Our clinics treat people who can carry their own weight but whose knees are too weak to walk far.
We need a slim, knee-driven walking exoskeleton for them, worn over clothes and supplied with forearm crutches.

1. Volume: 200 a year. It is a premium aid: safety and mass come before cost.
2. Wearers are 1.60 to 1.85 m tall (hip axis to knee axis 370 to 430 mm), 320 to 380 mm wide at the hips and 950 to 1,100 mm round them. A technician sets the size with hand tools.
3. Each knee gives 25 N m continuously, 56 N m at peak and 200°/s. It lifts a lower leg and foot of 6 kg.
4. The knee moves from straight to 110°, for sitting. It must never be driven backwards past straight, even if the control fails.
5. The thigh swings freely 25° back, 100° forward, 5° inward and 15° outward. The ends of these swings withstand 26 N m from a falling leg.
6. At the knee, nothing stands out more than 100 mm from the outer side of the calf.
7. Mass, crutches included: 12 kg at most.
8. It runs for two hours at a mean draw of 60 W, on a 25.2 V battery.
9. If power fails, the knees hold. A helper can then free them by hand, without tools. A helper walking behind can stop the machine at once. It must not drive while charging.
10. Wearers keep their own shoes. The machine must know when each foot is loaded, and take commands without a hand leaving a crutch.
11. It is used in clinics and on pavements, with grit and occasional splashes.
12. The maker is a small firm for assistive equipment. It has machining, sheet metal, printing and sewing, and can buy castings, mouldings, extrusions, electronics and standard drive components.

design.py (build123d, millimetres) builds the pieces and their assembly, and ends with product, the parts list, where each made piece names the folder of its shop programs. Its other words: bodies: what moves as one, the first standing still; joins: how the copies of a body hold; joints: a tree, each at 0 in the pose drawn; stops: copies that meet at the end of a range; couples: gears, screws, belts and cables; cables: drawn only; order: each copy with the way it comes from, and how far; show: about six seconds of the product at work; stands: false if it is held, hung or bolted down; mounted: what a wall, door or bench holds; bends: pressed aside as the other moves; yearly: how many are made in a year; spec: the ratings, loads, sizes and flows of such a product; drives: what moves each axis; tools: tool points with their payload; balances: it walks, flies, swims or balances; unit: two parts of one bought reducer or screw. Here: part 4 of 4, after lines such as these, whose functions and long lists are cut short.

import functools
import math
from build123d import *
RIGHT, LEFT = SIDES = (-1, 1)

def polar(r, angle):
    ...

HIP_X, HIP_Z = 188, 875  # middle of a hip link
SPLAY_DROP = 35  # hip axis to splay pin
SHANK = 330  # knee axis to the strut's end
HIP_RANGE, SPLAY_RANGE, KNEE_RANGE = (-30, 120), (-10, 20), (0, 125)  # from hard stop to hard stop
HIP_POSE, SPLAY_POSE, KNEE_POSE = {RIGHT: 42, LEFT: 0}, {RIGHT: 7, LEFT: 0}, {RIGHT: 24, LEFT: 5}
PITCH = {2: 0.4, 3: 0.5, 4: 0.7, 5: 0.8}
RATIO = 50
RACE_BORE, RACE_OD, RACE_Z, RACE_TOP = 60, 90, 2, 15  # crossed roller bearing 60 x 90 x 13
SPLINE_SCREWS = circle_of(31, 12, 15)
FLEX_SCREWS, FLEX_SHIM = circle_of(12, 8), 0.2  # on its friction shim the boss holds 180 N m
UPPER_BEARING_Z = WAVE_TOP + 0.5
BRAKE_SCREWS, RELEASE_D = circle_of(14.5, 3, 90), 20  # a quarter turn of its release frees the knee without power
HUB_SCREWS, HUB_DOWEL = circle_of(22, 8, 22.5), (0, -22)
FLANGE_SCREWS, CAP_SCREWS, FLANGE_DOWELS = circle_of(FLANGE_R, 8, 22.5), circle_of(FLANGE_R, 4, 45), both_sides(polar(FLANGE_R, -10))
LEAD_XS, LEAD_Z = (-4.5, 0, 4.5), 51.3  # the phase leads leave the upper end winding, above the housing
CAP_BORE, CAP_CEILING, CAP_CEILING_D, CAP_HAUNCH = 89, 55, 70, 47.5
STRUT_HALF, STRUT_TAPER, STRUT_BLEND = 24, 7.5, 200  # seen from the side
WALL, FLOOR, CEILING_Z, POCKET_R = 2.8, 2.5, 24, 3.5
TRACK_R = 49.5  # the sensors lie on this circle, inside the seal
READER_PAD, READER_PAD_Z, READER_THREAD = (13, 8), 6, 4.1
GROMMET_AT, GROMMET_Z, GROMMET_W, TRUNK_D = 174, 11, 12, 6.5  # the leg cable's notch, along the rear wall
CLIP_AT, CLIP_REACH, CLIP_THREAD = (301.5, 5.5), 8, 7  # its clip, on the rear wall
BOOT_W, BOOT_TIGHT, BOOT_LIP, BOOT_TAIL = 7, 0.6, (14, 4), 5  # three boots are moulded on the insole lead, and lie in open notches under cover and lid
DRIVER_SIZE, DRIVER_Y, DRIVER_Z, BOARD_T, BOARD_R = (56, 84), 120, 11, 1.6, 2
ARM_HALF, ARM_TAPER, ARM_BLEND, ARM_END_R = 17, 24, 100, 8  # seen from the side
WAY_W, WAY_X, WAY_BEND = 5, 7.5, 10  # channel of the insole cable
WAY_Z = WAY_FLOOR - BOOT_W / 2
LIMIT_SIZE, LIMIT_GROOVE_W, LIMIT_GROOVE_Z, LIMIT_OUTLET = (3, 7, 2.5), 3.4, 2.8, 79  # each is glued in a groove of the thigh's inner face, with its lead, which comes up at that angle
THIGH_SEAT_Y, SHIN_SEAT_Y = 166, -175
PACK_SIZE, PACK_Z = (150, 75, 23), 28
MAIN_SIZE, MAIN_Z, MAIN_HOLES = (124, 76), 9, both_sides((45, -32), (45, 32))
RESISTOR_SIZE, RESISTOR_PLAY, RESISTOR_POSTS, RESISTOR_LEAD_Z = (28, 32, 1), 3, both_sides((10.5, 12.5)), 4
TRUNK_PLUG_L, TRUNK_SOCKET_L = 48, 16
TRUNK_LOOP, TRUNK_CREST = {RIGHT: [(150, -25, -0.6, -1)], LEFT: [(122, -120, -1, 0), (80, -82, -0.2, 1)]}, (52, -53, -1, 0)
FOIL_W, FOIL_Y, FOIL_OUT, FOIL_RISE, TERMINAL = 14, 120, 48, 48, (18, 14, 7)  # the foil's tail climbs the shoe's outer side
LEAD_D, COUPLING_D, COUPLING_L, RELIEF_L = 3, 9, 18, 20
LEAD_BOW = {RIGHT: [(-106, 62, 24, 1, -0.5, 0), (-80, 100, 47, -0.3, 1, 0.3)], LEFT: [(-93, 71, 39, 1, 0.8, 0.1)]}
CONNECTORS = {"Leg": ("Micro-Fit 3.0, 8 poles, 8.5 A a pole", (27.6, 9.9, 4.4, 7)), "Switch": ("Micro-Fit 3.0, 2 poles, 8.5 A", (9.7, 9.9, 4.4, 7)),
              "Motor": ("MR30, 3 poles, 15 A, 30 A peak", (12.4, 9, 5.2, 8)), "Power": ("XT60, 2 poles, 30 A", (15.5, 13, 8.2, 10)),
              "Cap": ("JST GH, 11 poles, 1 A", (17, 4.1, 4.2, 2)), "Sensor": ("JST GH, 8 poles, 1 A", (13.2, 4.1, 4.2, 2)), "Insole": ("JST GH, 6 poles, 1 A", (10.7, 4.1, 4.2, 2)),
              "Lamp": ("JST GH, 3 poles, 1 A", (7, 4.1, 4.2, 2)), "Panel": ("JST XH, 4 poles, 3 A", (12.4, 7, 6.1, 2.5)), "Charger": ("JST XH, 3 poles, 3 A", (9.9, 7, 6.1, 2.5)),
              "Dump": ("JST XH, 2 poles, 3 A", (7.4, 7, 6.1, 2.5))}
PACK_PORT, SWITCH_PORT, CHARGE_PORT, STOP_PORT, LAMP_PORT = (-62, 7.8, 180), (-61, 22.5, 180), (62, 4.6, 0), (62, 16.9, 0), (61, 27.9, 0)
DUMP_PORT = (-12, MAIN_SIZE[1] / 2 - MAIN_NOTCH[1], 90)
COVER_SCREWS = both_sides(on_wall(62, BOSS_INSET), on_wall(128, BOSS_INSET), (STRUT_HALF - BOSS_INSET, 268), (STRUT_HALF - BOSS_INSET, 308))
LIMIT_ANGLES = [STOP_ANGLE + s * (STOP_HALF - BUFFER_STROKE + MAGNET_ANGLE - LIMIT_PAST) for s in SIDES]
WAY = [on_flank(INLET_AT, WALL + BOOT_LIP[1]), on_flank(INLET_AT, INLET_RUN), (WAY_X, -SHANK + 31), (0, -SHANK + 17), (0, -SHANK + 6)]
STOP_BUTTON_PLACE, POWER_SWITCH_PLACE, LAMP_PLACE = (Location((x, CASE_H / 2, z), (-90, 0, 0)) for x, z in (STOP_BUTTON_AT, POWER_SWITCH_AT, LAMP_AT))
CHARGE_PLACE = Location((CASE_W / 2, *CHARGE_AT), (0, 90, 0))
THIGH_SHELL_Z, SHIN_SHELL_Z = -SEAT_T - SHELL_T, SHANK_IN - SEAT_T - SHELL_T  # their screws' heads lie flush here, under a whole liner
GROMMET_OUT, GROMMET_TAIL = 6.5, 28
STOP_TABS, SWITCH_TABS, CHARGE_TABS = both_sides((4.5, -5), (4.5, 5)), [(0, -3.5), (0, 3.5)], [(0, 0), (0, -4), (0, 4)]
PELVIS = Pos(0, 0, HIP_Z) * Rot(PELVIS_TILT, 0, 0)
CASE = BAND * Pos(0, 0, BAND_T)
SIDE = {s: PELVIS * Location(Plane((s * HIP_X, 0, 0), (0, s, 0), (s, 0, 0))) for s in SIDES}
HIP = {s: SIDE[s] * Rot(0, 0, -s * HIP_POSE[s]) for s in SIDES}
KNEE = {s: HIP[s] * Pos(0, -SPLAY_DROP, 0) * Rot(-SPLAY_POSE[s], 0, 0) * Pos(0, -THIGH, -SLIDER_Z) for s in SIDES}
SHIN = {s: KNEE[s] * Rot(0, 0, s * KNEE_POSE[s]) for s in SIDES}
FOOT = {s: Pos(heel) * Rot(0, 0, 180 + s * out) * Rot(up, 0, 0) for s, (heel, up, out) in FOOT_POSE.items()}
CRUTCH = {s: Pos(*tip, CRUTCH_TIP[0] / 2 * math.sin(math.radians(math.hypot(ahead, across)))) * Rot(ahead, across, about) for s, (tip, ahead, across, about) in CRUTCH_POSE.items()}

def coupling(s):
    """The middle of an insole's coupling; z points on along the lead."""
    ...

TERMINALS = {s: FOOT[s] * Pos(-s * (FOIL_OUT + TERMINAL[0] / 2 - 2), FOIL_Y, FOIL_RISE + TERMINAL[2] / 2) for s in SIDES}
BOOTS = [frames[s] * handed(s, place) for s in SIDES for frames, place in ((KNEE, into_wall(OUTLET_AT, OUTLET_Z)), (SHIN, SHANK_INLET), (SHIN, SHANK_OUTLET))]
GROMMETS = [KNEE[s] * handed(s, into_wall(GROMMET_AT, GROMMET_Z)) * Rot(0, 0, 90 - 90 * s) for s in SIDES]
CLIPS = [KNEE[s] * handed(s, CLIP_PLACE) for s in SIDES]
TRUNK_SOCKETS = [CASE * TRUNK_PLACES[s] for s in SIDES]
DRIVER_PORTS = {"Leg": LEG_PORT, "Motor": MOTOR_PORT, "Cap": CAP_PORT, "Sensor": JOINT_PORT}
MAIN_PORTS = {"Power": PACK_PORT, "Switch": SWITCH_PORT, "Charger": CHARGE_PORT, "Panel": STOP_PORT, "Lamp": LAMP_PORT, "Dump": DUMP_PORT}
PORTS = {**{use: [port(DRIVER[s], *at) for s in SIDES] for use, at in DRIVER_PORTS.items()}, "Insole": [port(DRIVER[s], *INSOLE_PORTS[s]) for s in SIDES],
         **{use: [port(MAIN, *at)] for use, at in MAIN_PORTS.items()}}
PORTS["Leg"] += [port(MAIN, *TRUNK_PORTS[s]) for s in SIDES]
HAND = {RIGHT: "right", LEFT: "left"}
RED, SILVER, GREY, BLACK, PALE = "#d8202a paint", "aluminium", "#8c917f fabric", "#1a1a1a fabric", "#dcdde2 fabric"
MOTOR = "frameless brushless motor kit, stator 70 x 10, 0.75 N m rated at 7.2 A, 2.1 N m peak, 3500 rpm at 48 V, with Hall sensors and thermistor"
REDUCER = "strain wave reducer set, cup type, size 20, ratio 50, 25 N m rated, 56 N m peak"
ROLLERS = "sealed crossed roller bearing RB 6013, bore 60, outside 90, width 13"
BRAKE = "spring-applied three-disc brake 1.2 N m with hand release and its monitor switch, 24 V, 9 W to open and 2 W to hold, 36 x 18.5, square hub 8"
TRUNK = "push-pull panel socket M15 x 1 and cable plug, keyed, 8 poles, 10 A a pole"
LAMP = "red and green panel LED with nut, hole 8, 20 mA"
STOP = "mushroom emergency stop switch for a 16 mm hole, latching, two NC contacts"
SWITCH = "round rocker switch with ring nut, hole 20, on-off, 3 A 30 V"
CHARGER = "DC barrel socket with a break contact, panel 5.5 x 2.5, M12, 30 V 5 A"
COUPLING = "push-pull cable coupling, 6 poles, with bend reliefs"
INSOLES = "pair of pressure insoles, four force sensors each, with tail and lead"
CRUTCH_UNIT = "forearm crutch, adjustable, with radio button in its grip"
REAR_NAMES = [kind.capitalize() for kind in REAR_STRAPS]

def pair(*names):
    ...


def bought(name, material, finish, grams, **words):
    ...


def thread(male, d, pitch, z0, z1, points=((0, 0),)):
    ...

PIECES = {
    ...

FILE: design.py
    "Braking resistor": bought("thick-film braking resistor on a steel plate 32 x 28 x 1, 11 ohm, 160 W on a heat sink", "stainless steel 304", "blue paint", 7),
    "Thermal fuse": bought("one-shot thermal fuse in a flat case with a fixing lug, 93 C, 10 A at 50 V DC", "ceramic", "white paint", 1.5),
    **{f"{kind} hook tape": bought("hook-and-loop tape, 69 wide, 45 to 60 long, from the roll", "fabric", GREY, 2.2) for kind in REAR_NAMES},
    "Belt hook tape": bought("hook-and-loop tape, 69 wide, 100 long, from the roll", "fabric", PALE, 3),
    "Strap pad": bought("padded webbing 69 x 3, 20 long, from the roll", "fabric", GREY, 0.9),
    "Belt front pad": bought("padded webbing 69 x 3, 100 long, from the roll", "fabric", PALE, 4.5),
    **{name: bought("polyester sewing thread, from the reel", "fabric", "#c4c6ca fabric", 0.1) for name in ("Front stitching", "Strap stitching")},
    "Rotor shim": bought("shim ring 9 x 14.5 x 0.5", "steel", "steel", 0.4),
    "Rotor key": bought("parallel key DIN 6885 A 3 x 3 x 10", "steel", "steel", 0.7),
    "Rotor circlip": bought("shaft circlip DIN 471 9 x 1", "spring steel", "blackened steel", 0.3, flexible=True),
    "Splay bush": bought("wrapped composite bush 5 x 7 x 5", "steel", "steel", 0.7),
    "Knee stator": bought(MOTOR, "steel", "steel", 89),
    "Knee windings": bought(MOTOR, "copper", "copper", 103),
    "Hall board": bought(MOTOR, "FR4", "green plastic", 3),
    "Knee rotor": bought(MOTOR, "steel", "nickel", 72),
    "Circular spline": bought(REDUCER, "steel", "steel", 130),
    "Flexspline": bought(REDUCER, "steel", "steel", 56),
    "Wave generator": bought(REDUCER, "steel", "steel", 84),
    "Knee bearing outer ring": bought(ROLLERS, "steel", "steel", 173),
    "Knee bearing inner ring": bought(ROLLERS, "steel", "steel", 127),
    "Knee brake": bought(BRAKE, "steel", "blackened steel", 105, threads=thread(False, 3, PITCH[3], CAP_CEILING, CAP_CEILING - 6, BRAKE_SCREWS)),
    "Brake disc": bought(BRAKE, "steel", "steel", 11),
    "Brake release": bought(BRAKE, "aluminium", "aluminium", 2),
    "Release switch": bought(BRAKE, "PA6", "black plastic", 0.1),
    "Arc scale": bought("absolute inductive arc scale, radius 49.5, 141 degrees", "FR4", "green plastic", 1.5),
    "Joint reader": bought("absolute inductive read head, 5 V, 16 bit", "FR4", "green plastic", 2),
    "Limit switch": bought("flat Hall limit switch 7 x 3 x 2.5, 5 V, on at 7 mT and off at 4, open drain, with a 3-core lead", "PA6", "black plastic", 0.1),
    "Thermal pad": bought("self-adhesive acrylic thermal pad 34 x 20 x 1, 3 W/mK", "rubber", "blue rubber", 2),
    "Cable boot": bought("rubber boot, moulded on a 3 mm cable", "rubber", "black rubber", 0.7),
    "Leg grommet": bought("elbow grommet, moulded on a 6.5 mm cable", "rubber", "black rubber", 4),
    "Cable clip": bought("nylon P-clip for a 6.5 mm cable", "PA6", "black plastic", 0.4),
    "Case socket": bought(TRUNK, "brass", "chrome", 12, threads=thread(True, 15, 1, 0, -TRUNK_SOCKET_L)),
    "Case socket nut": bought(TRUNK, "brass", "nickel", 2, threads=thread(False, 15, 1, 0, 3)),
    "Case plug": bought(TRUNK, "brass", "black plastic", 25),
    "Status lamp": bought(LAMP, "PC", "green plastic", 2, threads=thread(True, 8, 0.75, 0, -10)),
    "Status lamp nut": bought(LAMP, "brass", "nickel", 0.8, threads=thread(False, 8, 0.75, 0, 2.5)),
    "Battery pack": bought("lithium-ion battery pack 25.2 V 5 Ah, 25 A, with protection board and thermistor", "ABS", "blue plastic", 520),
    "Stop button": bought(STOP, "PA6", "black plastic", 10, threads=thread(True, 16, 1, -0.5, -9.5)),
    "Stop button head": bought(STOP, "PA6", "red plastic", 6),
    "Stop button nut": bought(STOP, "PA6", "grey plastic", 1.5, threads=thread(False, 16, 1, 0, 4)),
    "Power switch": bought(SWITCH, "PA6", "black plastic", 6, threads=thread(True, 20, 1, -0.5, -12)),
    "Power switch nut": bought(SWITCH, "PA6", "black plastic", 1, threads=thread(False, 20, 1, 0, 4)),
    "Charging socket": bought(CHARGER, "PA6", "black plastic", 2.6, threads=thread(True, 12, 1, 0, -14)),
    "Charging socket nut": bought(CHARGER, "brass", "nickel", 2, threads=thread(False, 12, 1, 0, 4.3)),
    **{f"{use} {part}": bought(f"board socket and keyed plug, {kind}", "PA6", "black plastic", 0.2 if "GH" in kind else 1) for use, (kind, _) in CONNECTORS.items() for part in ("socket", "plug")},
    **{name: bought("nylon binding tape, 18 wide, from the roll", "fabric", BLACK, grams) for kind, grams in (("Thigh", 12), ("Window", 4), ("Shin", 9)) for name in pair(f"{kind} binding")},
    "Strap binding": bought("nylon edging tape, 5 wide, from the roll", "fabric", BLACK, 0.6),
    **{f"{kind} edging": bought("nylon edging tape, 5 wide, from the roll", "fabric", BLACK, 1) for kind in REAR_NAMES},
    "Belt loop": bought("welded wire loop for 75 mm straps", "stainless steel 304", "white paint", 10),
    "Cuff loop": bought("welded wire loop for 75 mm straps", "stainless steel 304", "stainless steel", 10),
    "Insole coupling": bought(COUPLING, "brass", "chrome", 8),
    "Bend relief": bought(COUPLING, "rubber", "black rubber", 1),
    **{name: bought(INSOLES, "PET", "#e6e2d4 plastic", 45) for name in pair("Insole")},
    "Insole terminal": bought(INSOLES, "PVC", "#e6e2d4 plastic", 2),
    "Crutch tip": bought(CRUTCH_UNIT, "rubber", "black rubber", 45),
    "Crutch shaft": bought(CRUTCH_UNIT, "aluminium", "black paint", 240),
    "Crutch handle": bought(CRUTCH_UNIT, "PA6", "black plastic", 260),
    "Crutch button": bought(CRUTCH_UNIT, "PC", "red plastic", 5),
    "Crutch cuff": bought(CRUTCH_UNIT, "PP", "black plastic", 45),
}

# Copies of a piece on each leg, where there are several
PER_LEG = {"Splay bush": 2, "Slider screw": 2, "Cover screw": len(COVER_SCREWS), "Housing dowel": 4, "Reader screw": 2, "Driver board screw": 4, "Cable boot": 3,
           "Spline screw": len(SPLINE_SCREWS), "Flexspline screw": len(FLEX_SCREWS), "Hub screw": len(HUB_SCREWS), "Flange screw": len(FLANGE_SCREWS), "Motor screw": 4, "Cap screw": 4,
           "Brake screw": 3, "Knee stop pin": 2, "Stop block": 2, "Stop block screw": 4, "Limit switch": 2, "Limit magnet": 2, "Knee buffer": 2, "Shank lid screw": 2, "Thigh shell screw": 4, "Shin shell screw": 4,
           "Cuff loop": 4, "Cuff strap": 4, "Strap binding": 4, "Strap pad": 4, "Bend relief": 2, "Upright screw": 2, "Band screw": 4, "Belt keeper": 2}


def of(s, *names):
    """The copies of these pieces on one leg."""
    found = []
    for name in names:
        count = PER_LEG.get(name, 1)
        found += [f"{name}-{(s == LEFT) * count + k + 1}" for k in range(count)] if name in PIECES else [f"{name} {HAND[s]}-1"]
    return found


def numbered(name, first, last):
    return [f"{name}-{k}" for k in range(first, last + 1)]


def spot(frame, x=0, y=0, z=0):
    return [round(v, 3) for v in (frame * Pos(x, y, z)).position]


def way(frame, x=0, y=0, z=0):
    return [round(v, 6) for v in (frame * Pos(x, y, z)).position - frame.position]


def half_of(s, lower, *names):
    """Of the pieces that thigh and shin share, those on the one or the other."""
    return [copy for name in names for copy in of(s, name)[lower * PER_LEG[name] // 2:][:PER_LEG[name] // 2]]


def rear_pieces(*parts, kinds=REAR_NAMES):
    return [f"{kind} {part}" for kind in kinds for part in parts or ("strap", "edging", "hook tape")]


CUFF_PIECES = ("Cuff loop", "Cuff strap", "Strap binding", "Strap pad")
ON_DRIVER = [*DRIVER_PORTS, "Insole"]
CRUTCH_PIECES = ("Crutch tip", "Crutch shaft", "Crutch handle", "Crutch button", "Crutch cuff")


def bodies(s):
    return {
        f"{HAND[s]} hip link": of(s, "Hip link", "Hip bush", "Splay pin", "Splay pin screw"),
        f"{HAND[s]} thigh": of(s, "Thigh housing", "Thigh cover", "Thigh nose", "Nose screw", "Thigh slider", "Slider pin", "Splay bush", "Slider screw", "Cover screw", "Housing dowel",
                               "Stop lug", "Knee stop pin", "Stop lug screw", "Joint reader", "Reader screw",
                               "Limit switch", "Thermal pad", "Driver board", "Driver board screw", "Leg grommet", "Cable clip", "Clip screw", "Motor base", "Motor housing", "Motor screw",
                               "Knee stator", "Knee windings", "Hall board", "Rotor bearing outer ring", "Circular spline", "Spline screw", "Knee bearing outer ring", "Outer shim", "Flange screw",
                               "Knee cap", "Cap screw", "Cap plate", "Knee brake", "Brake release", "Release switch", "Brake screw",
                               "Thigh seat", "Thigh shell", "Thigh liner", "Thigh shell screw", "Thigh wrap", "Thigh binding", "Window binding", *rear_pieces(kinds=REAR_NAMES[:2]),
                               *[f"{use} {part}" for use in ON_DRIVER for part in ("socket", "plug")]) + of(s, "Cable boot")[:1] + half_of(s, False, *CUFF_PIECES),
        f"{HAND[s]} rotor": of(s, "Rotor shaft", "Knee rotor", "Rotor bearing inner ring", "Pilot bearing inner ring", "Rotor shim", "Rotor key", "Rotor circlip", "Wave generator", "Brake disc"),
        f"{HAND[s]} shank": of(s, "Shank strut", "Output hub", "Hub dowel", "Hub screw", "Knee bearing inner ring", "Inner shim", "Flexspline", "Friction shim", "Spline clamp", "Flexspline screw",
                               "Wave washer", "Pilot bearing outer ring", "Knee seal", "Stop block", "Stop block screw", "Knee buffer", "Arc scale", "Limit magnet", "Shank lid", "Shank lid screw",
                               "Cuff seat", "Shin shell", "Shin liner", "Shin shell screw", "Shin wrap", "Shin binding", *rear_pieces(kinds=REAR_NAMES[2:]),
                               "Insole coupling", "Bend relief", "Insole", "Insole terminal") + of(s, "Cable boot")[1:] + half_of(s, True, *CUFF_PIECES),
        f"{HAND[s]} crutch": of(s, *CRUTCH_PIECES),
    }


def joins(s):
    # Screws in metal are locked with a medium threadlocker. Round seats are glued with retaining compound, and wraps with contact adhesive; a liner's tape peels off, to bare its screws.
    # The reducer's teeth, wave generator and cup take 16 g of strain wave grease; the rotor's two bearings are 2RS, and keep it from the brake
    # Once pressed in, each slider's two bushes are sized last, in line, with a burnishing mandrel to 5.04
    # A bead of silicone seals the thigh cover on its housing and round the cap, and both boards are varnished
    # Neutral silicone also seals the case's lid, and fills the gap between the braking resistor and its window
    pairs = {
        "press": [("Hip bush", "Hip link"), ("Splay bush", "Thigh slider"), ("Slider pin", "Thigh slider"), ("Housing dowel", "Thigh housing"),
                  ("Hub dowel", "Output hub"), ("Leg grommet", "Thigh housing"), ("Rotor bearing inner ring", "Rotor shaft"), ("Pilot bearing inner ring", "Rotor shaft"), ("Rotor key", "Rotor shaft")],
        "glue": [("Hip axle", "Hip upright"), ("Hip pad", "Hip upright"), ("Knee stator", "Motor housing"), ("Rotor bearing outer ring", "Motor housing"), ("Knee rotor", "Rotor shaft"),
                 ("Knee stop pin", "Thigh housing"), ("Cap plate", "Knee cap"), ("Limit switch", "Thigh housing"), ("Thermal pad", "Thigh housing"), ("Arc scale", "Shank strut"),
                 ("Knee seal", "Shank strut"), ("Thigh liner", "Thigh shell"), ("Thigh wrap", "Thigh shell"), ("Shin liner", "Shin shell"), ("Shin wrap", "Shin shell")],
        "sew": [("Thigh binding", "Thigh wrap"), ("Window binding", "Thigh wrap"), ("Shin binding", "Shin wrap"), ("Belt hook tape", "Belt strap"), ("Strap stitching", "Belt strap"),
                *[(f"{kind} {part}", f"{kind} strap") for kind in REAR_NAMES for part in ("edging", "hook tape")]],
        "linked": [("Belt loop", "Belt strap")],
        "solder": [(f"{use} socket", "Driver board") for use in ON_DRIVER],
    }
    found = [[copy, *of(s, host), kind] for kind, names in pairs.items() for name, host in names for copy in of(s, name)]
    found += [[copy, host, "glue"] for name in ("Knee buffer", "Limit magnet") for copy, host in zip(of(s, name), of(s, "Stop block"))]
    for k, (loop, front, rear) in enumerate(zip(of(s, "Cuff loop"), of(s, "Cuff strap"), of(s, *rear_pieces("strap")))):
        found += [[strap, of(s, "Thigh binding", "Shin binding")[k // 2], "sew"] for strap in (front, rear)] + [[loop, strap, "linked"] for strap in (front, rear)]
        found += [[of(s, name)[k], front, "sew"] for name in ("Strap binding", "Strap pad")]
    # A belt strap's short end is sewn inside the belt; its long end hooks on the outside, and so shuts and sets the belt.
    return found + [[copy, "Belt-1", "sew"] for copy in of(s, "Belt strap", "Belt keeper")] + [[*of(s, "Belt loop"), "Belt front-1", "linked"]]


def from_pose(limits, pose):
    return [limit - pose for limit in limits]


def joints(s):
    # The knee runs from hard stop to hard stop, with its blocks at their widest setting. The controller slows it before the buffers.
    side = HAND[s]
    return [
        {"name": f"{side} hip", "type": "hinge", "on": "waist", "moves": f"{side} hip link", "at": spot(HIP[s]), "axis": way(HIP[s], z=-s), "range": from_pose(HIP_RANGE, HIP_POSE[s]), "holds_by": "load"},
        {"name": f"{side} splay", "type": "hinge", "on": f"{side} hip link", "moves": f"{side} thigh", "at": spot(HIP[s], y=-SPLAY_DROP), "axis": way(HIP[s], x=-1), "range": from_pose(SPLAY_RANGE, SPLAY_POSE[s]), "holds_by": "load"},
        {"name": f"{side} knee", "type": "hinge", "on": f"{side} thigh", "moves": f"{side} shank", "at": spot(KNEE[s], z=RACE_Z), "axis": way(KNEE[s], z=s), "range": from_pose(KNEE_RANGE, KNEE_POSE[s])},
        {"name": f"{side} knee rotor", "type": "hinge", "on": f"{side} thigh", "moves": f"{side} rotor", "at": spot(KNEE[s], z=UPPER_BEARING_Z), "axis": way(KNEE[s], z=s)},
        {"name": f"{side} crutch", "type": "slide", "on": "waist", "moves": f"{side} crutch", "at": spot(CRUTCH[s]), "axis": [s, 0, 0], "range": [0, 200], "loose": True},
    ]


def stops(s):
    meet = {"hip": (HIP_RANGE, HIP_POSE, "Hip link", "Hip upright"), "splay": (SPLAY_RANGE, SPLAY_POSE, "Thigh slider", "Hip link")}
    return ([{"joint": f"{HAND[s]} {joint}", "at": at, "between": of(s, a, b)} for joint, (limits, pose, a, b) in meet.items() for at in from_pose(limits, pose[s])]
            + [{"joint": f"{HAND[s]} knee", "at": at, "between": [copy, *of(s, "Stop lug")]} for at, copy in zip(from_pose(KNEE_RANGE, KNEE_POSE[s]), of(s, "Stop block"))])


def put(copies, frame=None, travel=40, x=0, y=0, z=0):
    return {"put": copies, "from": way(frame, x, y, z), "travel": travel} if frame else {"put": copies}


def laid(copies, how):
    return {"put": copies, "in_place": how}


def leg_steps(s):
    knee, shin, hip, side = KNEE[s], SHIN[s], HIP[s], HAND[s]

    def outer(*names, travel=40):
        return put([c for name in names for c in ([f"@{side} {name[1:]}"] if name[0] == "@" else of(s, name))], knee, travel, z=1)

    def inner(*names, travel=40):
        return {**outer(*names, travel=travel), "from": way(knee, z=-1)}

    def on_hip(*names, z=1):
        return {**outer(*names), "from": way(hip, z=z)}

    def group(name, first, *steps):
        return {"group": f"{side} {name}", "steps": [put(of(s, first)), *steps]}

    boots = of(s, "Cable boot")
    cuffs = []
    for seat_name, limb in (("Thigh seat", "Thigh"), ("Cuff seat", "Shin")):
        cuffs += [inner(seat_name, travel=20), inner(f"{limb} shell", travel=30), inner(f"{limb} shell screw", travel=20), inner(f"{limb} liner", travel=60)]
    # Bindings, straps and tape are sewn to a wrap on the bench; a whole cuff comes off with its four screws
    cuffs += [laid(of(s, name), "wound") for name in ("Thigh wrap", "Thigh binding", "Window binding", "Shin wrap", "Shin binding")]
    cuffs += [laid(of(s, name), "threaded") for name in ("Cuff strap", *rear_pieces(), "Cuff loop", "Strap binding", "Strap pad")]
    return [
        group("rotor", "Rotor shaft", inner("Knee rotor", travel=60)),
        group("cap", "Knee cap", inner("Knee brake", "Brake disc", "Brake release", "Release switch"), outer("Brake screw"), outer("Cap plate")),
        group("motor", "Motor housing", inner("Rotor bearing outer ring", "Rotor bearing inner ring"), outer("Knee stator", "Knee windings", "Hall board"), outer("@rotor", travel=60), inner("Rotor shim"),
              {"put": of(s, "Rotor key"), "path": [way(knee, y=3), way(knee, z=-40)]}, inner("Wave generator"), inner("Rotor circlip"), inner("Pilot bearing outer ring", "Pilot bearing inner ring")),
        group("base", "Motor base", inner("Circular spline"), inner("Spline screw")),
        group("output", "Output hub", inner("Hub dowel"), inner("Knee bearing outer ring", "Knee bearing inner ring"), inner("Inner shim"), outer("Friction shim"), outer("Flexspline"),
              outer("Spline clamp"), outer("Flexspline screw"), outer("Wave washer")),
        group("shank", "Shank strut", outer("Arc scale"), outer("Stop block"), inner("Stop block screw"), outer("Limit magnet"), outer("Knee buffer"), outer("Knee seal")),
        group("board", "Driver board", outer(*[f"{use} socket" for use in ON_DRIVER])),
        group("slider", "Thigh slider", inner("Slider pin"), *[put([bush], knee, 10, x=k) for bush, k in zip(of(s, "Splay bush"), SIDES)]),
        group("link", "Hip link", on_hip("Hip bush"), put([f"@{side} slider"], knee, 30, y=-1), put(of(s, "Splay pin"), hip, 40, x=1), on_hip("Splay pin screw", z=-1)),
        group("hip", "Hip upright", on_hip("Hip axle"), on_hip("Thrust washer"), on_hip("@link"), on_hip("Hip washer"), on_hip("Hip cap"), on_hip("Hip screw"), on_hip("Hip pad", z=-1)),
        # The two splines are meshed first, in full view. The wave generator is then eased in while the open rotor is turned by its square, and the brake goes on last.
        # The insole lead is laid in whole, with its plug, boots and coupling on, and comes out again under the lid and the cover.
        group("leg", "Thigh housing", inner("Knee stop pin"), inner("Stop lug"), inner("Stop lug screw"), outer("Housing dowel"), outer("Joint reader"), outer("Reader screw"), inner("Limit switch"),
              outer("Outer shim"), outer("@output"), inner("@shank"), inner("Hub screw"), outer("@base"), outer("Flange screw"), outer("@motor", travel=60), outer("Motor screw"),
              outer("@cap", travel=60), outer("Cap screw"), outer("Thermal pad"), outer("@board"), outer("Driver board screw"), outer("Leg grommet"),
              *[put(of(s, f"{use} plug"), PORTS[use][s == LEFT], 8, x=1) for use in ON_DRIVER],
              put(boots[:1], knee, 20, z=1), put(boots[1:], knee, 20, z=-1), inner("Shank lid"), inner("Shank lid screw"),
              outer("@hip"), outer("Thigh cover", travel=60), inner("Cover screw"), outer("Slider screw"), outer("Thigh nose"), outer("Nose screw"),
              *[put(of(s, name), CLIPS[s == LEFT], 15, z=-1) for name in ("Cable clip", "Clip screw")], *cuffs),
    ]


ON_MAIN = {**{f"Leg {{}}-{k + 1}": PORTS["Leg"][k] for k in (2, 3)}, **{f"{use} {{}}-1": PORTS[use][0] for use in MAIN_PORTS}}  # a socket's or plug's name, and its place


def waist_steps():
    panel = [*[(of(s, "Case socket"), of(s, "Case socket nut"), place) for s, place in zip(SIDES, TRUNK_SOCKETS)], (["Status lamp-1"], ["Status lamp nut-1"], CASE * LAMP_PLACE),
             (["Stop button-1", "Stop button head-1"], ["Stop button nut-1"], CASE * STOP_BUTTON_PLACE), (["Charging socket-1"], ["Charging socket nut-1"], CASE * CHARGE_PLACE),
             (["Power switch-1"], ["Power switch nut-1"], CASE * POWER_SWITCH_PLACE)]
    return [
        {"group": "main board", "steps": [put(["Main board-1"]), put([name.format("socket") for name in ON_MAIN], CASE, 20, z=1)]},
        {"group": "lid", "steps": [put(["Case lid-1"]), put(numbered("Pack pad", 1, 2), CASE, 20, z=-1)]},
        put(["Pelvic band-1"]), put(["Case-1"], CASE, 30, z=1),
        {"put": ["Sound membrane-1"], "path": [way(CASE, y=3), way(CASE, z=60)]},
        *[put(numbered(name, 1, count), CASE, 60, z=1) for name, count in (("Case washer", 4), ("Case screw", 4), ("Case insert", 8), ("Braking resistor", 1), ("Thermal fuse", 1), ("Resistor screw", 1))],
        *[step for body, nut, place in panel for step in (put(body, place, 40, z=1), {"put": nut, "path": [way(place, z=-34 if "Stop" in nut[0] else -21), way(CASE, z=60)]})],
        put(["@main board"], CASE, 60, z=1), put(numbered("Main board screw", 1, 4), CASE, 60, z=1),
        *[{"put": [name.format("plug")], "path": [way(place, x=10 if "Leg" in name else 6), way(CASE, z=60)]} if name.startswith(("Leg", "Dump")) else put([name.format("plug")], place, 11, x=1) for name, place in ON_MAIN.items()],
        put(["Battery pack-1"], CASE, 40, z=1), put(["@lid"], CASE, 20, z=1), put(numbered("Case lid screw", 1, 4), CASE, 20, z=1),
        put(numbered("Band arm", 1, 2), CASE, 30, z=-1), put(numbered("Band screw", 1, 8), CASE, 20, z=-1),
        # The belt is sewn on the bench, and each arm goes through two of its keepers
        laid(["Belt-1"], "wound"), laid(["Waist pad-1"], "wound"),
        *[laid(numbered(name, 1, count), "threaded") for name, count in (("Belt keeper", 4), ("Belt strap", 2), ("Belt hook tape", 2), ("Strap stitching", 2), ("Belt loop", 2),
                                                                         ("Belt front", 1), ("Belt front pad", 1), ("Front stitching", 1))],
        *[step for s, place in zip(SIDES, TRUNK_SOCKETS) for step in (put([f"@{HAND[s]} leg"], SIDE[s], 100, z=1), put(of(s, "Upright screw"), SIDE[s], 20, z=1), put(of(s, "Case plug"), place, 20, z=1))],
        *[put(of(s, "Insole coupling", "Bend relief"), coupling(s), 20, z=1) for s in SIDES],
        *[put(of(s, "Insole", "Insole terminal"), FOOT[s], 20, y=1) for s in SIDES],
        *[put(of(s, *CRUTCH_PIECES), PELVIS, 300, x=s) for s in SIDES],
    ]


def through(body, frame, *stations, s=LEFT):
    """Stations of a cable on one body, each a point and a direction; s mirrors them for the right leg."""
    return [[body, spot(frame, s * x, y, z), way(frame, *Vector(s * dx, dy, dz).normalized())] for x, y, z, dx, dy, dz in stations]


def cable(d, stations, finish="black rubber"):
    return {"d": d, "finish": finish, "through": stations}


def plug_end(body, use, k=0, across=0, way_in=True):
    """A cable's station at the back of a plug."""
    *_, height, out = CONNECTORS[use][1]
    return through(body, PORTS[use][k], (out, across, height / 2, -1 if way_in else 1, 0, 0))


def leg_cables(s):
    """The leg cable is a ready-made harness, from its plug at the case to its plug on the driver board."""
    k, knee, shin, thigh, shank = s == LEFT, KNEE[s], SHIN[s], f"{HAND[s]} thigh", f"{HAND[s]} shank"
    outlet, inlet, foot_outlet = BOOTS[3 * k:3 * k + 3]
    clip = (STRUT_HALF + TRUNK_D / 2 + 1, CLIP_AT[0], CLIP_AT[1] + CLIP_REACH)
    trunk = (through("waist", TRUNK_SOCKETS[k], (0, 0, 33, 0, 0, 1), (0, 0, TRUNK_PLUG_L, 0, 0, 1)) + through("waist", PELVIS, (HIP_X + 16, 160, 50, 0, 0.4, -1), s=s)
             + through(f"{HAND[s]} hip link", HIP[s], *[(x, y, 8, dx, dy, 0) for x, y, dx, dy in (*TRUNK_LOOP[s], TRUNK_CREST)], s=s)
             + through(thigh, knee, *[(clip[0], clip[1] + y, clip[2], 0, -1, 0) for y in (6, -6)], s=s) + through(thigh, GROMMETS[k], *[(0, y, -GROMMET_OUT, 0, -1, 0) for y in (GROMMET_TAIL, GROMMET_W / 2)]))
    cores = through(thigh, GROMMETS[k], (0, 0, WALL + 1.5, 0, 0, 1)) + plug_end(thigh, "Leg", k)
    phases = [through(thigh, knee, (x, 32.7, LEAD_Z, 0, 1, 0), (x, 39.3, 45, 0, 0, -1), (x, 40, 29.5, 0, 0, -1), (x, 46.8, 22.7, 0, 1, 0), (x, 53, 22.7, 0, 1, 0))
              + plug_end(thigh, "Motor", k, x * 0.8) for x in LEAD_XS]

    def from_cap(x, across, *start):
        return through(thigh, knee, *start, (x, 32, 54.5, 0, 1, 0), (x, 40, 45, 0, 0, -1), (x, 40.5, 28, 0, 0, -1), (x, 46, 22.5, 0, 1, 0), (x, 53, 22.5, 0, 1, 0)) + plug_end(thigh, "Cap", k, across)

    brake = [from_cap(x, across, (x, 12, 55.4, 0, 1, 0.2), (x, 24, 55.8, 0, 1, 0)) for x, across in ((8.4, 5), (9.3, 6.25))]
    monitor = [from_cap(x, across, (x, 7.2, 55.8, 0, 1, 0), (x, 24, 55.8, 0, 1, 0)) for x, across in ((10.3, 2.5), (11.2, 3.75))]
    thermistor = [from_cap(x, across, (x, 28, 54, 0, 1, 0.3)) for x, across in ((7.2, 1.25), (6.3, -6.25))]
    hall = from_cap(-9, -2.5, (-9.6, 27.3, 54.6, 0.1, 1, 0))
    reader_lead = through(thigh, knee, (0, 54, READER_PAD_Z + BOARD_T, 0, 0, 1), (-4, 61, 12.5, -1, 2, 0)) + plug_end(thigh, "Sensor", k, 3)
    # The two limit switches are joined in parallel behind their plug
    groove = [(*polar(TRACK_R, angle), LIMIT_GROOVE_Z / 2, *polar(1, angle + 90), 0) for angle in range(LIMIT_ANGLES[1] + 4, 360 + LIMIT_OUTLET, 32)]
    limit_leads = [through(thigh, knee, *groove, (10.3, 48.6, 7, 0, 0, 1), s=side) + through(thigh, knee, *over) + plug_end(thigh, "Sensor", k, across)
                   for side, across, over in ((RIGHT, -3.75, [(-11.5, 56, 13.5, -0.3, 1, 0.1)]), (LEFT, -2, [(4, 53, 15, -1, 0.6, 0), (-11, 63, 16, -1, 1, 0)]))]
    centre = Vector(WAY_X + WAY_BEND, WAY[1][1] - WAY_BEND * math.tan(math.radians(90 + ARM_TAPER) / 2), WAY_Z)
    bend = [(*(centre + Vector(polar(WAY_BEND, angle))), *polar(1, angle + 90), 0) for angle in range(90, 181, 30)]
    insole = (plug_end(thigh, "Insole", k, way_in=False) + through(thigh, outlet, (0, 0, WALL + BOOT_LIP[1], 0, 0, -1), (0, 0, -6, 0, 0, -1))
              + through(thigh, knee, (104, 55, 9, 0.3, -1, 0), s=s) + through(shank, shin, (82, -64, -4, -0.5, -1, -0.1), s=s) + through(shank, inlet, (0, 0, -6, 0, 0, 1), (0, 0, 7, 0, 0, 1))
              + through(shank, shin, *bend, (WAY_X, -SHANK / 2, WAY_Z, 0, -1, 0), (WAY_X, WAY[2][1] + 3, WAY_Z, 0, -1, 0), (0, WAY[3][1] - 3, WAY_Z, 0, -1, 0), s=s)
              + through(shank, foot_outlet, (0, 0, -5, 0, 0, -1)) + through(shank, coupling(s), (0, 0, -COUPLING_L / 2 - RELIEF_L, 0, 0, 1), (0, 0, -COUPLING_L / 2, 0, 0, 1)))
    lead = (through(shank, coupling(s), (0, 0, COUPLING_L / 2, 0, 0, 1), (0, 0, COUPLING_L / 2 + RELIEF_L, 0, 0, 1)) + through(shank, FOOT[s], *LEAD_BOW[s], s=s)
            + through(shank, TERMINALS[s], *[(k * TERMINAL[0] / 2, 0, 0, 1, 0, 0) for k in SIDES], s=s))
    return [cable(TRUNK_D, trunk), cable(2, cores), *[cable(1.8, run, f"{colour} rubber") for run, colour in zip(phases, ("red", "yellow", "blue"))],
            *[cable(0.8, run, "orange plastic") for run in (*brake, *monitor, *thermistor, hall)], cable(1.2, reader_lead, "grey rubber"),
            *[cable(1.5, run) for run in limit_leads], cable(LEAD_D, insole), cable(LEAD_D, lead)]


def case_cables():
    """Pack, power switch, braking resistor and each contact of the stop button have two cores. Lamp and charging socket have three, and the leads of the leg sockets are flat"""
    runs = [cable(2, through("waist", TRUNK_SOCKETS[k], (0, 0, -TRUNK_SOCKET_L, 0, 0, -1)) + plug_end("waist", "Leg", 2 + k)) for k in (0, 1)]
    for k, colour in zip((-1, 0, 1), ("red rubber", "green rubber", "black rubber")):
        runs.append(cable(0.8, through("waist", CASE * LAMP_PLACE, (1.5 * k, 0, -13, 0, 0, -1)) + through("waist", CASE, (86, 24 + 1.25 * k, 12, -1, 0.1, 0)) + plug_end("waist", "Lamp", 0, 1.25 * k), colour))
    for k, (tab, colour) in enumerate(zip(CHARGE_TABS, ("red rubber", "black rubber", "white rubber")), -1):
        runs.append(cable(1.5, through("waist", CASE * CHARGE_PLACE, (*tab, -18.5, 0, 0, -1)) + through("waist", CASE, (86 + k, -7 + 2 * k, 25, -0.4, 0.2, -1)) + plug_end("waist", "Charger", 0, 2.5 * k), colour))
    # The thermal fuse lies in series with the braking resistor
    posts_end, (notch_x, notch_y, _) = RESISTOR_POSTS[1][1] + 1.5, DUMP_PORT
    for x, across in ((-1.5, -1.25), (RESISTOR_POSTS[0][0], 1.25)):
        runs.append(cable(1.5, through("waist", CASE, (x, posts_end, RESISTOR_LEAD_Z, 0, 1, 0), (notch_x - across, notch_y + 3, RESISTOR_LEAD_Z, 0, 1, 0), (notch_x - across, notch_y + 8, MAIN_Z, 0, 0, 1))
                          + plug_end("waist", "Dump", 0, across), "white rubber"))
    runs.append(cable(1.5, through("waist", CASE, *[(x, posts_end + y, RESISTOR_LEAD_Z, dx, dy, 0) for x, y, dx, dy in ((1.5, 0, 0, 1), (6, 4.8, 1, 0), (RESISTOR_POSTS[1][0], 0, 0, -1))]), "white rubber"))
    for k, colour in zip(SIDES, ("red rubber", "black rubber")):
        runs += [
            cable(3.4, through("waist", CASE, (-PACK_SIZE[0] / 2, PACK_PORT[1] - 3.6 * k, 39, -1, 0, 0), (-87, PACK_PORT[1] - 3.6 * k, 27, 0, 0, -1)) + plug_end("waist", "Power", 0, 3.6 * k), colour),
            cable(1.5, through("waist", CASE * POWER_SWITCH_PLACE, (*SWITCH_TABS[k > 0], -22, 0, 0, -1)) + through("waist", CASE, (-93 + k, 15, 20 - k, 0, 0.2, -1)) + plug_end("waist", "Switch", 0, 1.5 * k), colour),
        ]
    for k, tab in enumerate(STOP_TABS):
        runs.append(cable(1.2, through("waist", CASE * STOP_BUTTON_PLACE, (*tab, -34, 0, 0, -1)) + through("waist", CASE, (82, 3.5 + k, 22 - 1.5 * k, -1, 0.6, -0.7)) + plug_end("waist", "Panel", 0, 2.5 * k - 3.75), "yellow rubber"))
    return runs


def stride(right, left):
    """A moment of the gait: hip, splay and knee of each leg."""
    poses = {"hip": HIP_POSE, "splay": SPLAY_POSE, "knee": KNEE_POSE}
    return {"move": {f"{HAND[s]} {joint}": angle - pose[s] for s, angles in zip(SIDES, (right, left)) for (joint, pose), angle in zip(poses.items(), angles)}, "seconds": 1}


product = {
    "name": "Slim knee-driven walking exoskeleton",
    "yearly": 200,
    "pieces": PIECES,
    "bodies": {"waist": ["Pelvic band-1"], **bodies(RIGHT), **bodies(LEFT)},
    "joins": [*joins(RIGHT), *joins(LEFT), ["Waist pad-1", "Belt-1", "sew"], *[[name, "Belt front-1", "sew"] for name in ("Belt front pad-1", "Front stitching-1")],
              *[[name, "Case lid-1", "glue"] for name in numbered("Pack pad", 1, 2)],
              ["Sound membrane-1", "Case-1", "glue"],
              *[[name, "Case-1", "press"] for name in numbered("Case insert", 1, 8)],  # knurled, and set with heat
              *[[name.format("socket"), "Main board-1", "solder"] for name in ON_MAIN]],
    "joints": [*joints(RIGHT), *joints(LEFT)],
    "stops": [*stops(RIGHT), *stops(LEFT)],
    "bends": [[buffer, *of(s, "Stop lug")] for s in SIDES for buffer in of(s, "Knee buffer")],
    "couples": [{"follows": f"{HAND[s]} knee rotor", "drive": f"{HAND[s]} knee", "ratio": -RATIO, "between": of(s, "Wave generator", "Flexspline"), "unit": True} for s in SIDES],
    # On 25.2 V the motor turns 1,690 rpm at its rated torque. The reducer passes on 70% of 50 times that torque, and limits the peak.
    "drives": [{"joint": f"{HAND[s]} knee", "by": of(s, "Knee stator", "Knee rotor"), "rated": 25, "peak": 56, "speed": 200, "brake": True} for s in SIDES],
    "tools": [{"on": of(s, "Shin shell")[0], "at": spot(SHIN[s], 0, SHIN_SEAT_Y, SHIN_SHELL_Z), "payload_kg": 6} for s in SIDES],  # the wearer's shank and foot
    "balances": True,
    "stands": False,
    "mounted": ["Pelvic band-1"],  # the wearer carries it by the belt

    # Rails. Bus: 25.2 V, 22 A at most, from the pack through the 25 A fuse. Charging socket: 29.4 V, 2 A, through a diode to the bus and the pack's own protection board.
    # The plug opens the socket's break contact, and that takes the feed from both channels of the stop button: on charge the relays are open, the half bridges off and the brakes shut.
    # If the pack takes no charge, a comparator with a reference of its own switches the 11 ohm braking resistor across the bus at 30.8 V, which burns up to 85 W of braking power.
    # That loop has a 5 A fuse and the thermal fuse. The controller watches it, and does not arm if it is open or stuck on.
    # Drive rails: 11 A at most a leg (56 N m at 90 degrees a second), each through a relay and a 15 A fuse of its own, and charged through 100 ohm before the relay closes.
    # Logic rail: 25.2 V, 0.3 A, through a 2 A fuse and the power switch. Each board makes its own 3.3 V, and each driver 5 V for its sensors.
    # The stop button has two channels. One contact opens both relays. The other cuts the safe line, which feeds both brakes and enables the half bridges through a gate.
    # Leg cable, 8 cores: two for the drive rail, two for the return, logic rail, safe line and CAN, from the main board to a driver board.
    # Knee motor: the driver's three half bridges, by three phase leads, 7.2 A rated and 17 A peak, measured by shunts in two phases.
    # Its Hall sensors: three inputs, by a flat lead; the joint reader fills in between their steps. Its thermistor: an analogue input, by two thin leads.
    # Brake: between the safe line and the driver's low-side switch, whose gate is driven at 5 V, by two thin leads, 0.4 A to open.
    # Release switch: between the safe line and the gate that enables the half bridges, by two thin leads. At each arming the motor also tries the shut brake with 25 N m.
    # Joint reader: SSI, by the grey lead. Limit switches: the third input of that gate, by a 3-core lead each.
    # Insole: four analogue inputs, each behind a clamp and 10 k, and a feed through 220 ohm, which passes 15 mA into a short; by the 6-core lead and its coupling.
    # Each driver board senses its thigh's swing. The main board's buzzer and the status lamp tell of arming, a low pack and faults.
    # The crutch buttons reach the main board's controller by radio, and have their own cells.
    "cables": [*leg_cables(RIGHT), *leg_cables(LEFT), *case_cables()],
    "order": [*leg_steps(RIGHT), *leg_steps(LEFT), *waist_steps()],
    "show": [stride((34, 4, 6), (-8, 2, 30)), stride((14, 2, 6), (26, 5, 68)), stride((0, 2, 6), (42, 4, 24)), stride((-8, 3, 30), (34, 2, 6)), stride((26, 5, 68), (14, 1, 5)),
             stride(*[(HIP_POSE[s], SPLAY_POSE[s], KNEE_POSE[s]) for s in SIDES])],
    "spec": {"grams": 9200, "volts": 25.2, "watts": 60, "run_hours": 2,
             # The knee's peak torque on its stop, and a leg that falls from level onto the stops of hip and splay
             "loads": [{"joint": f"{HAND[s]} {joint}", "newton_metres": torque} for s in SIDES for joint, torque in (("knee", 56), ("hip", 26), ("splay", 26))]},
}
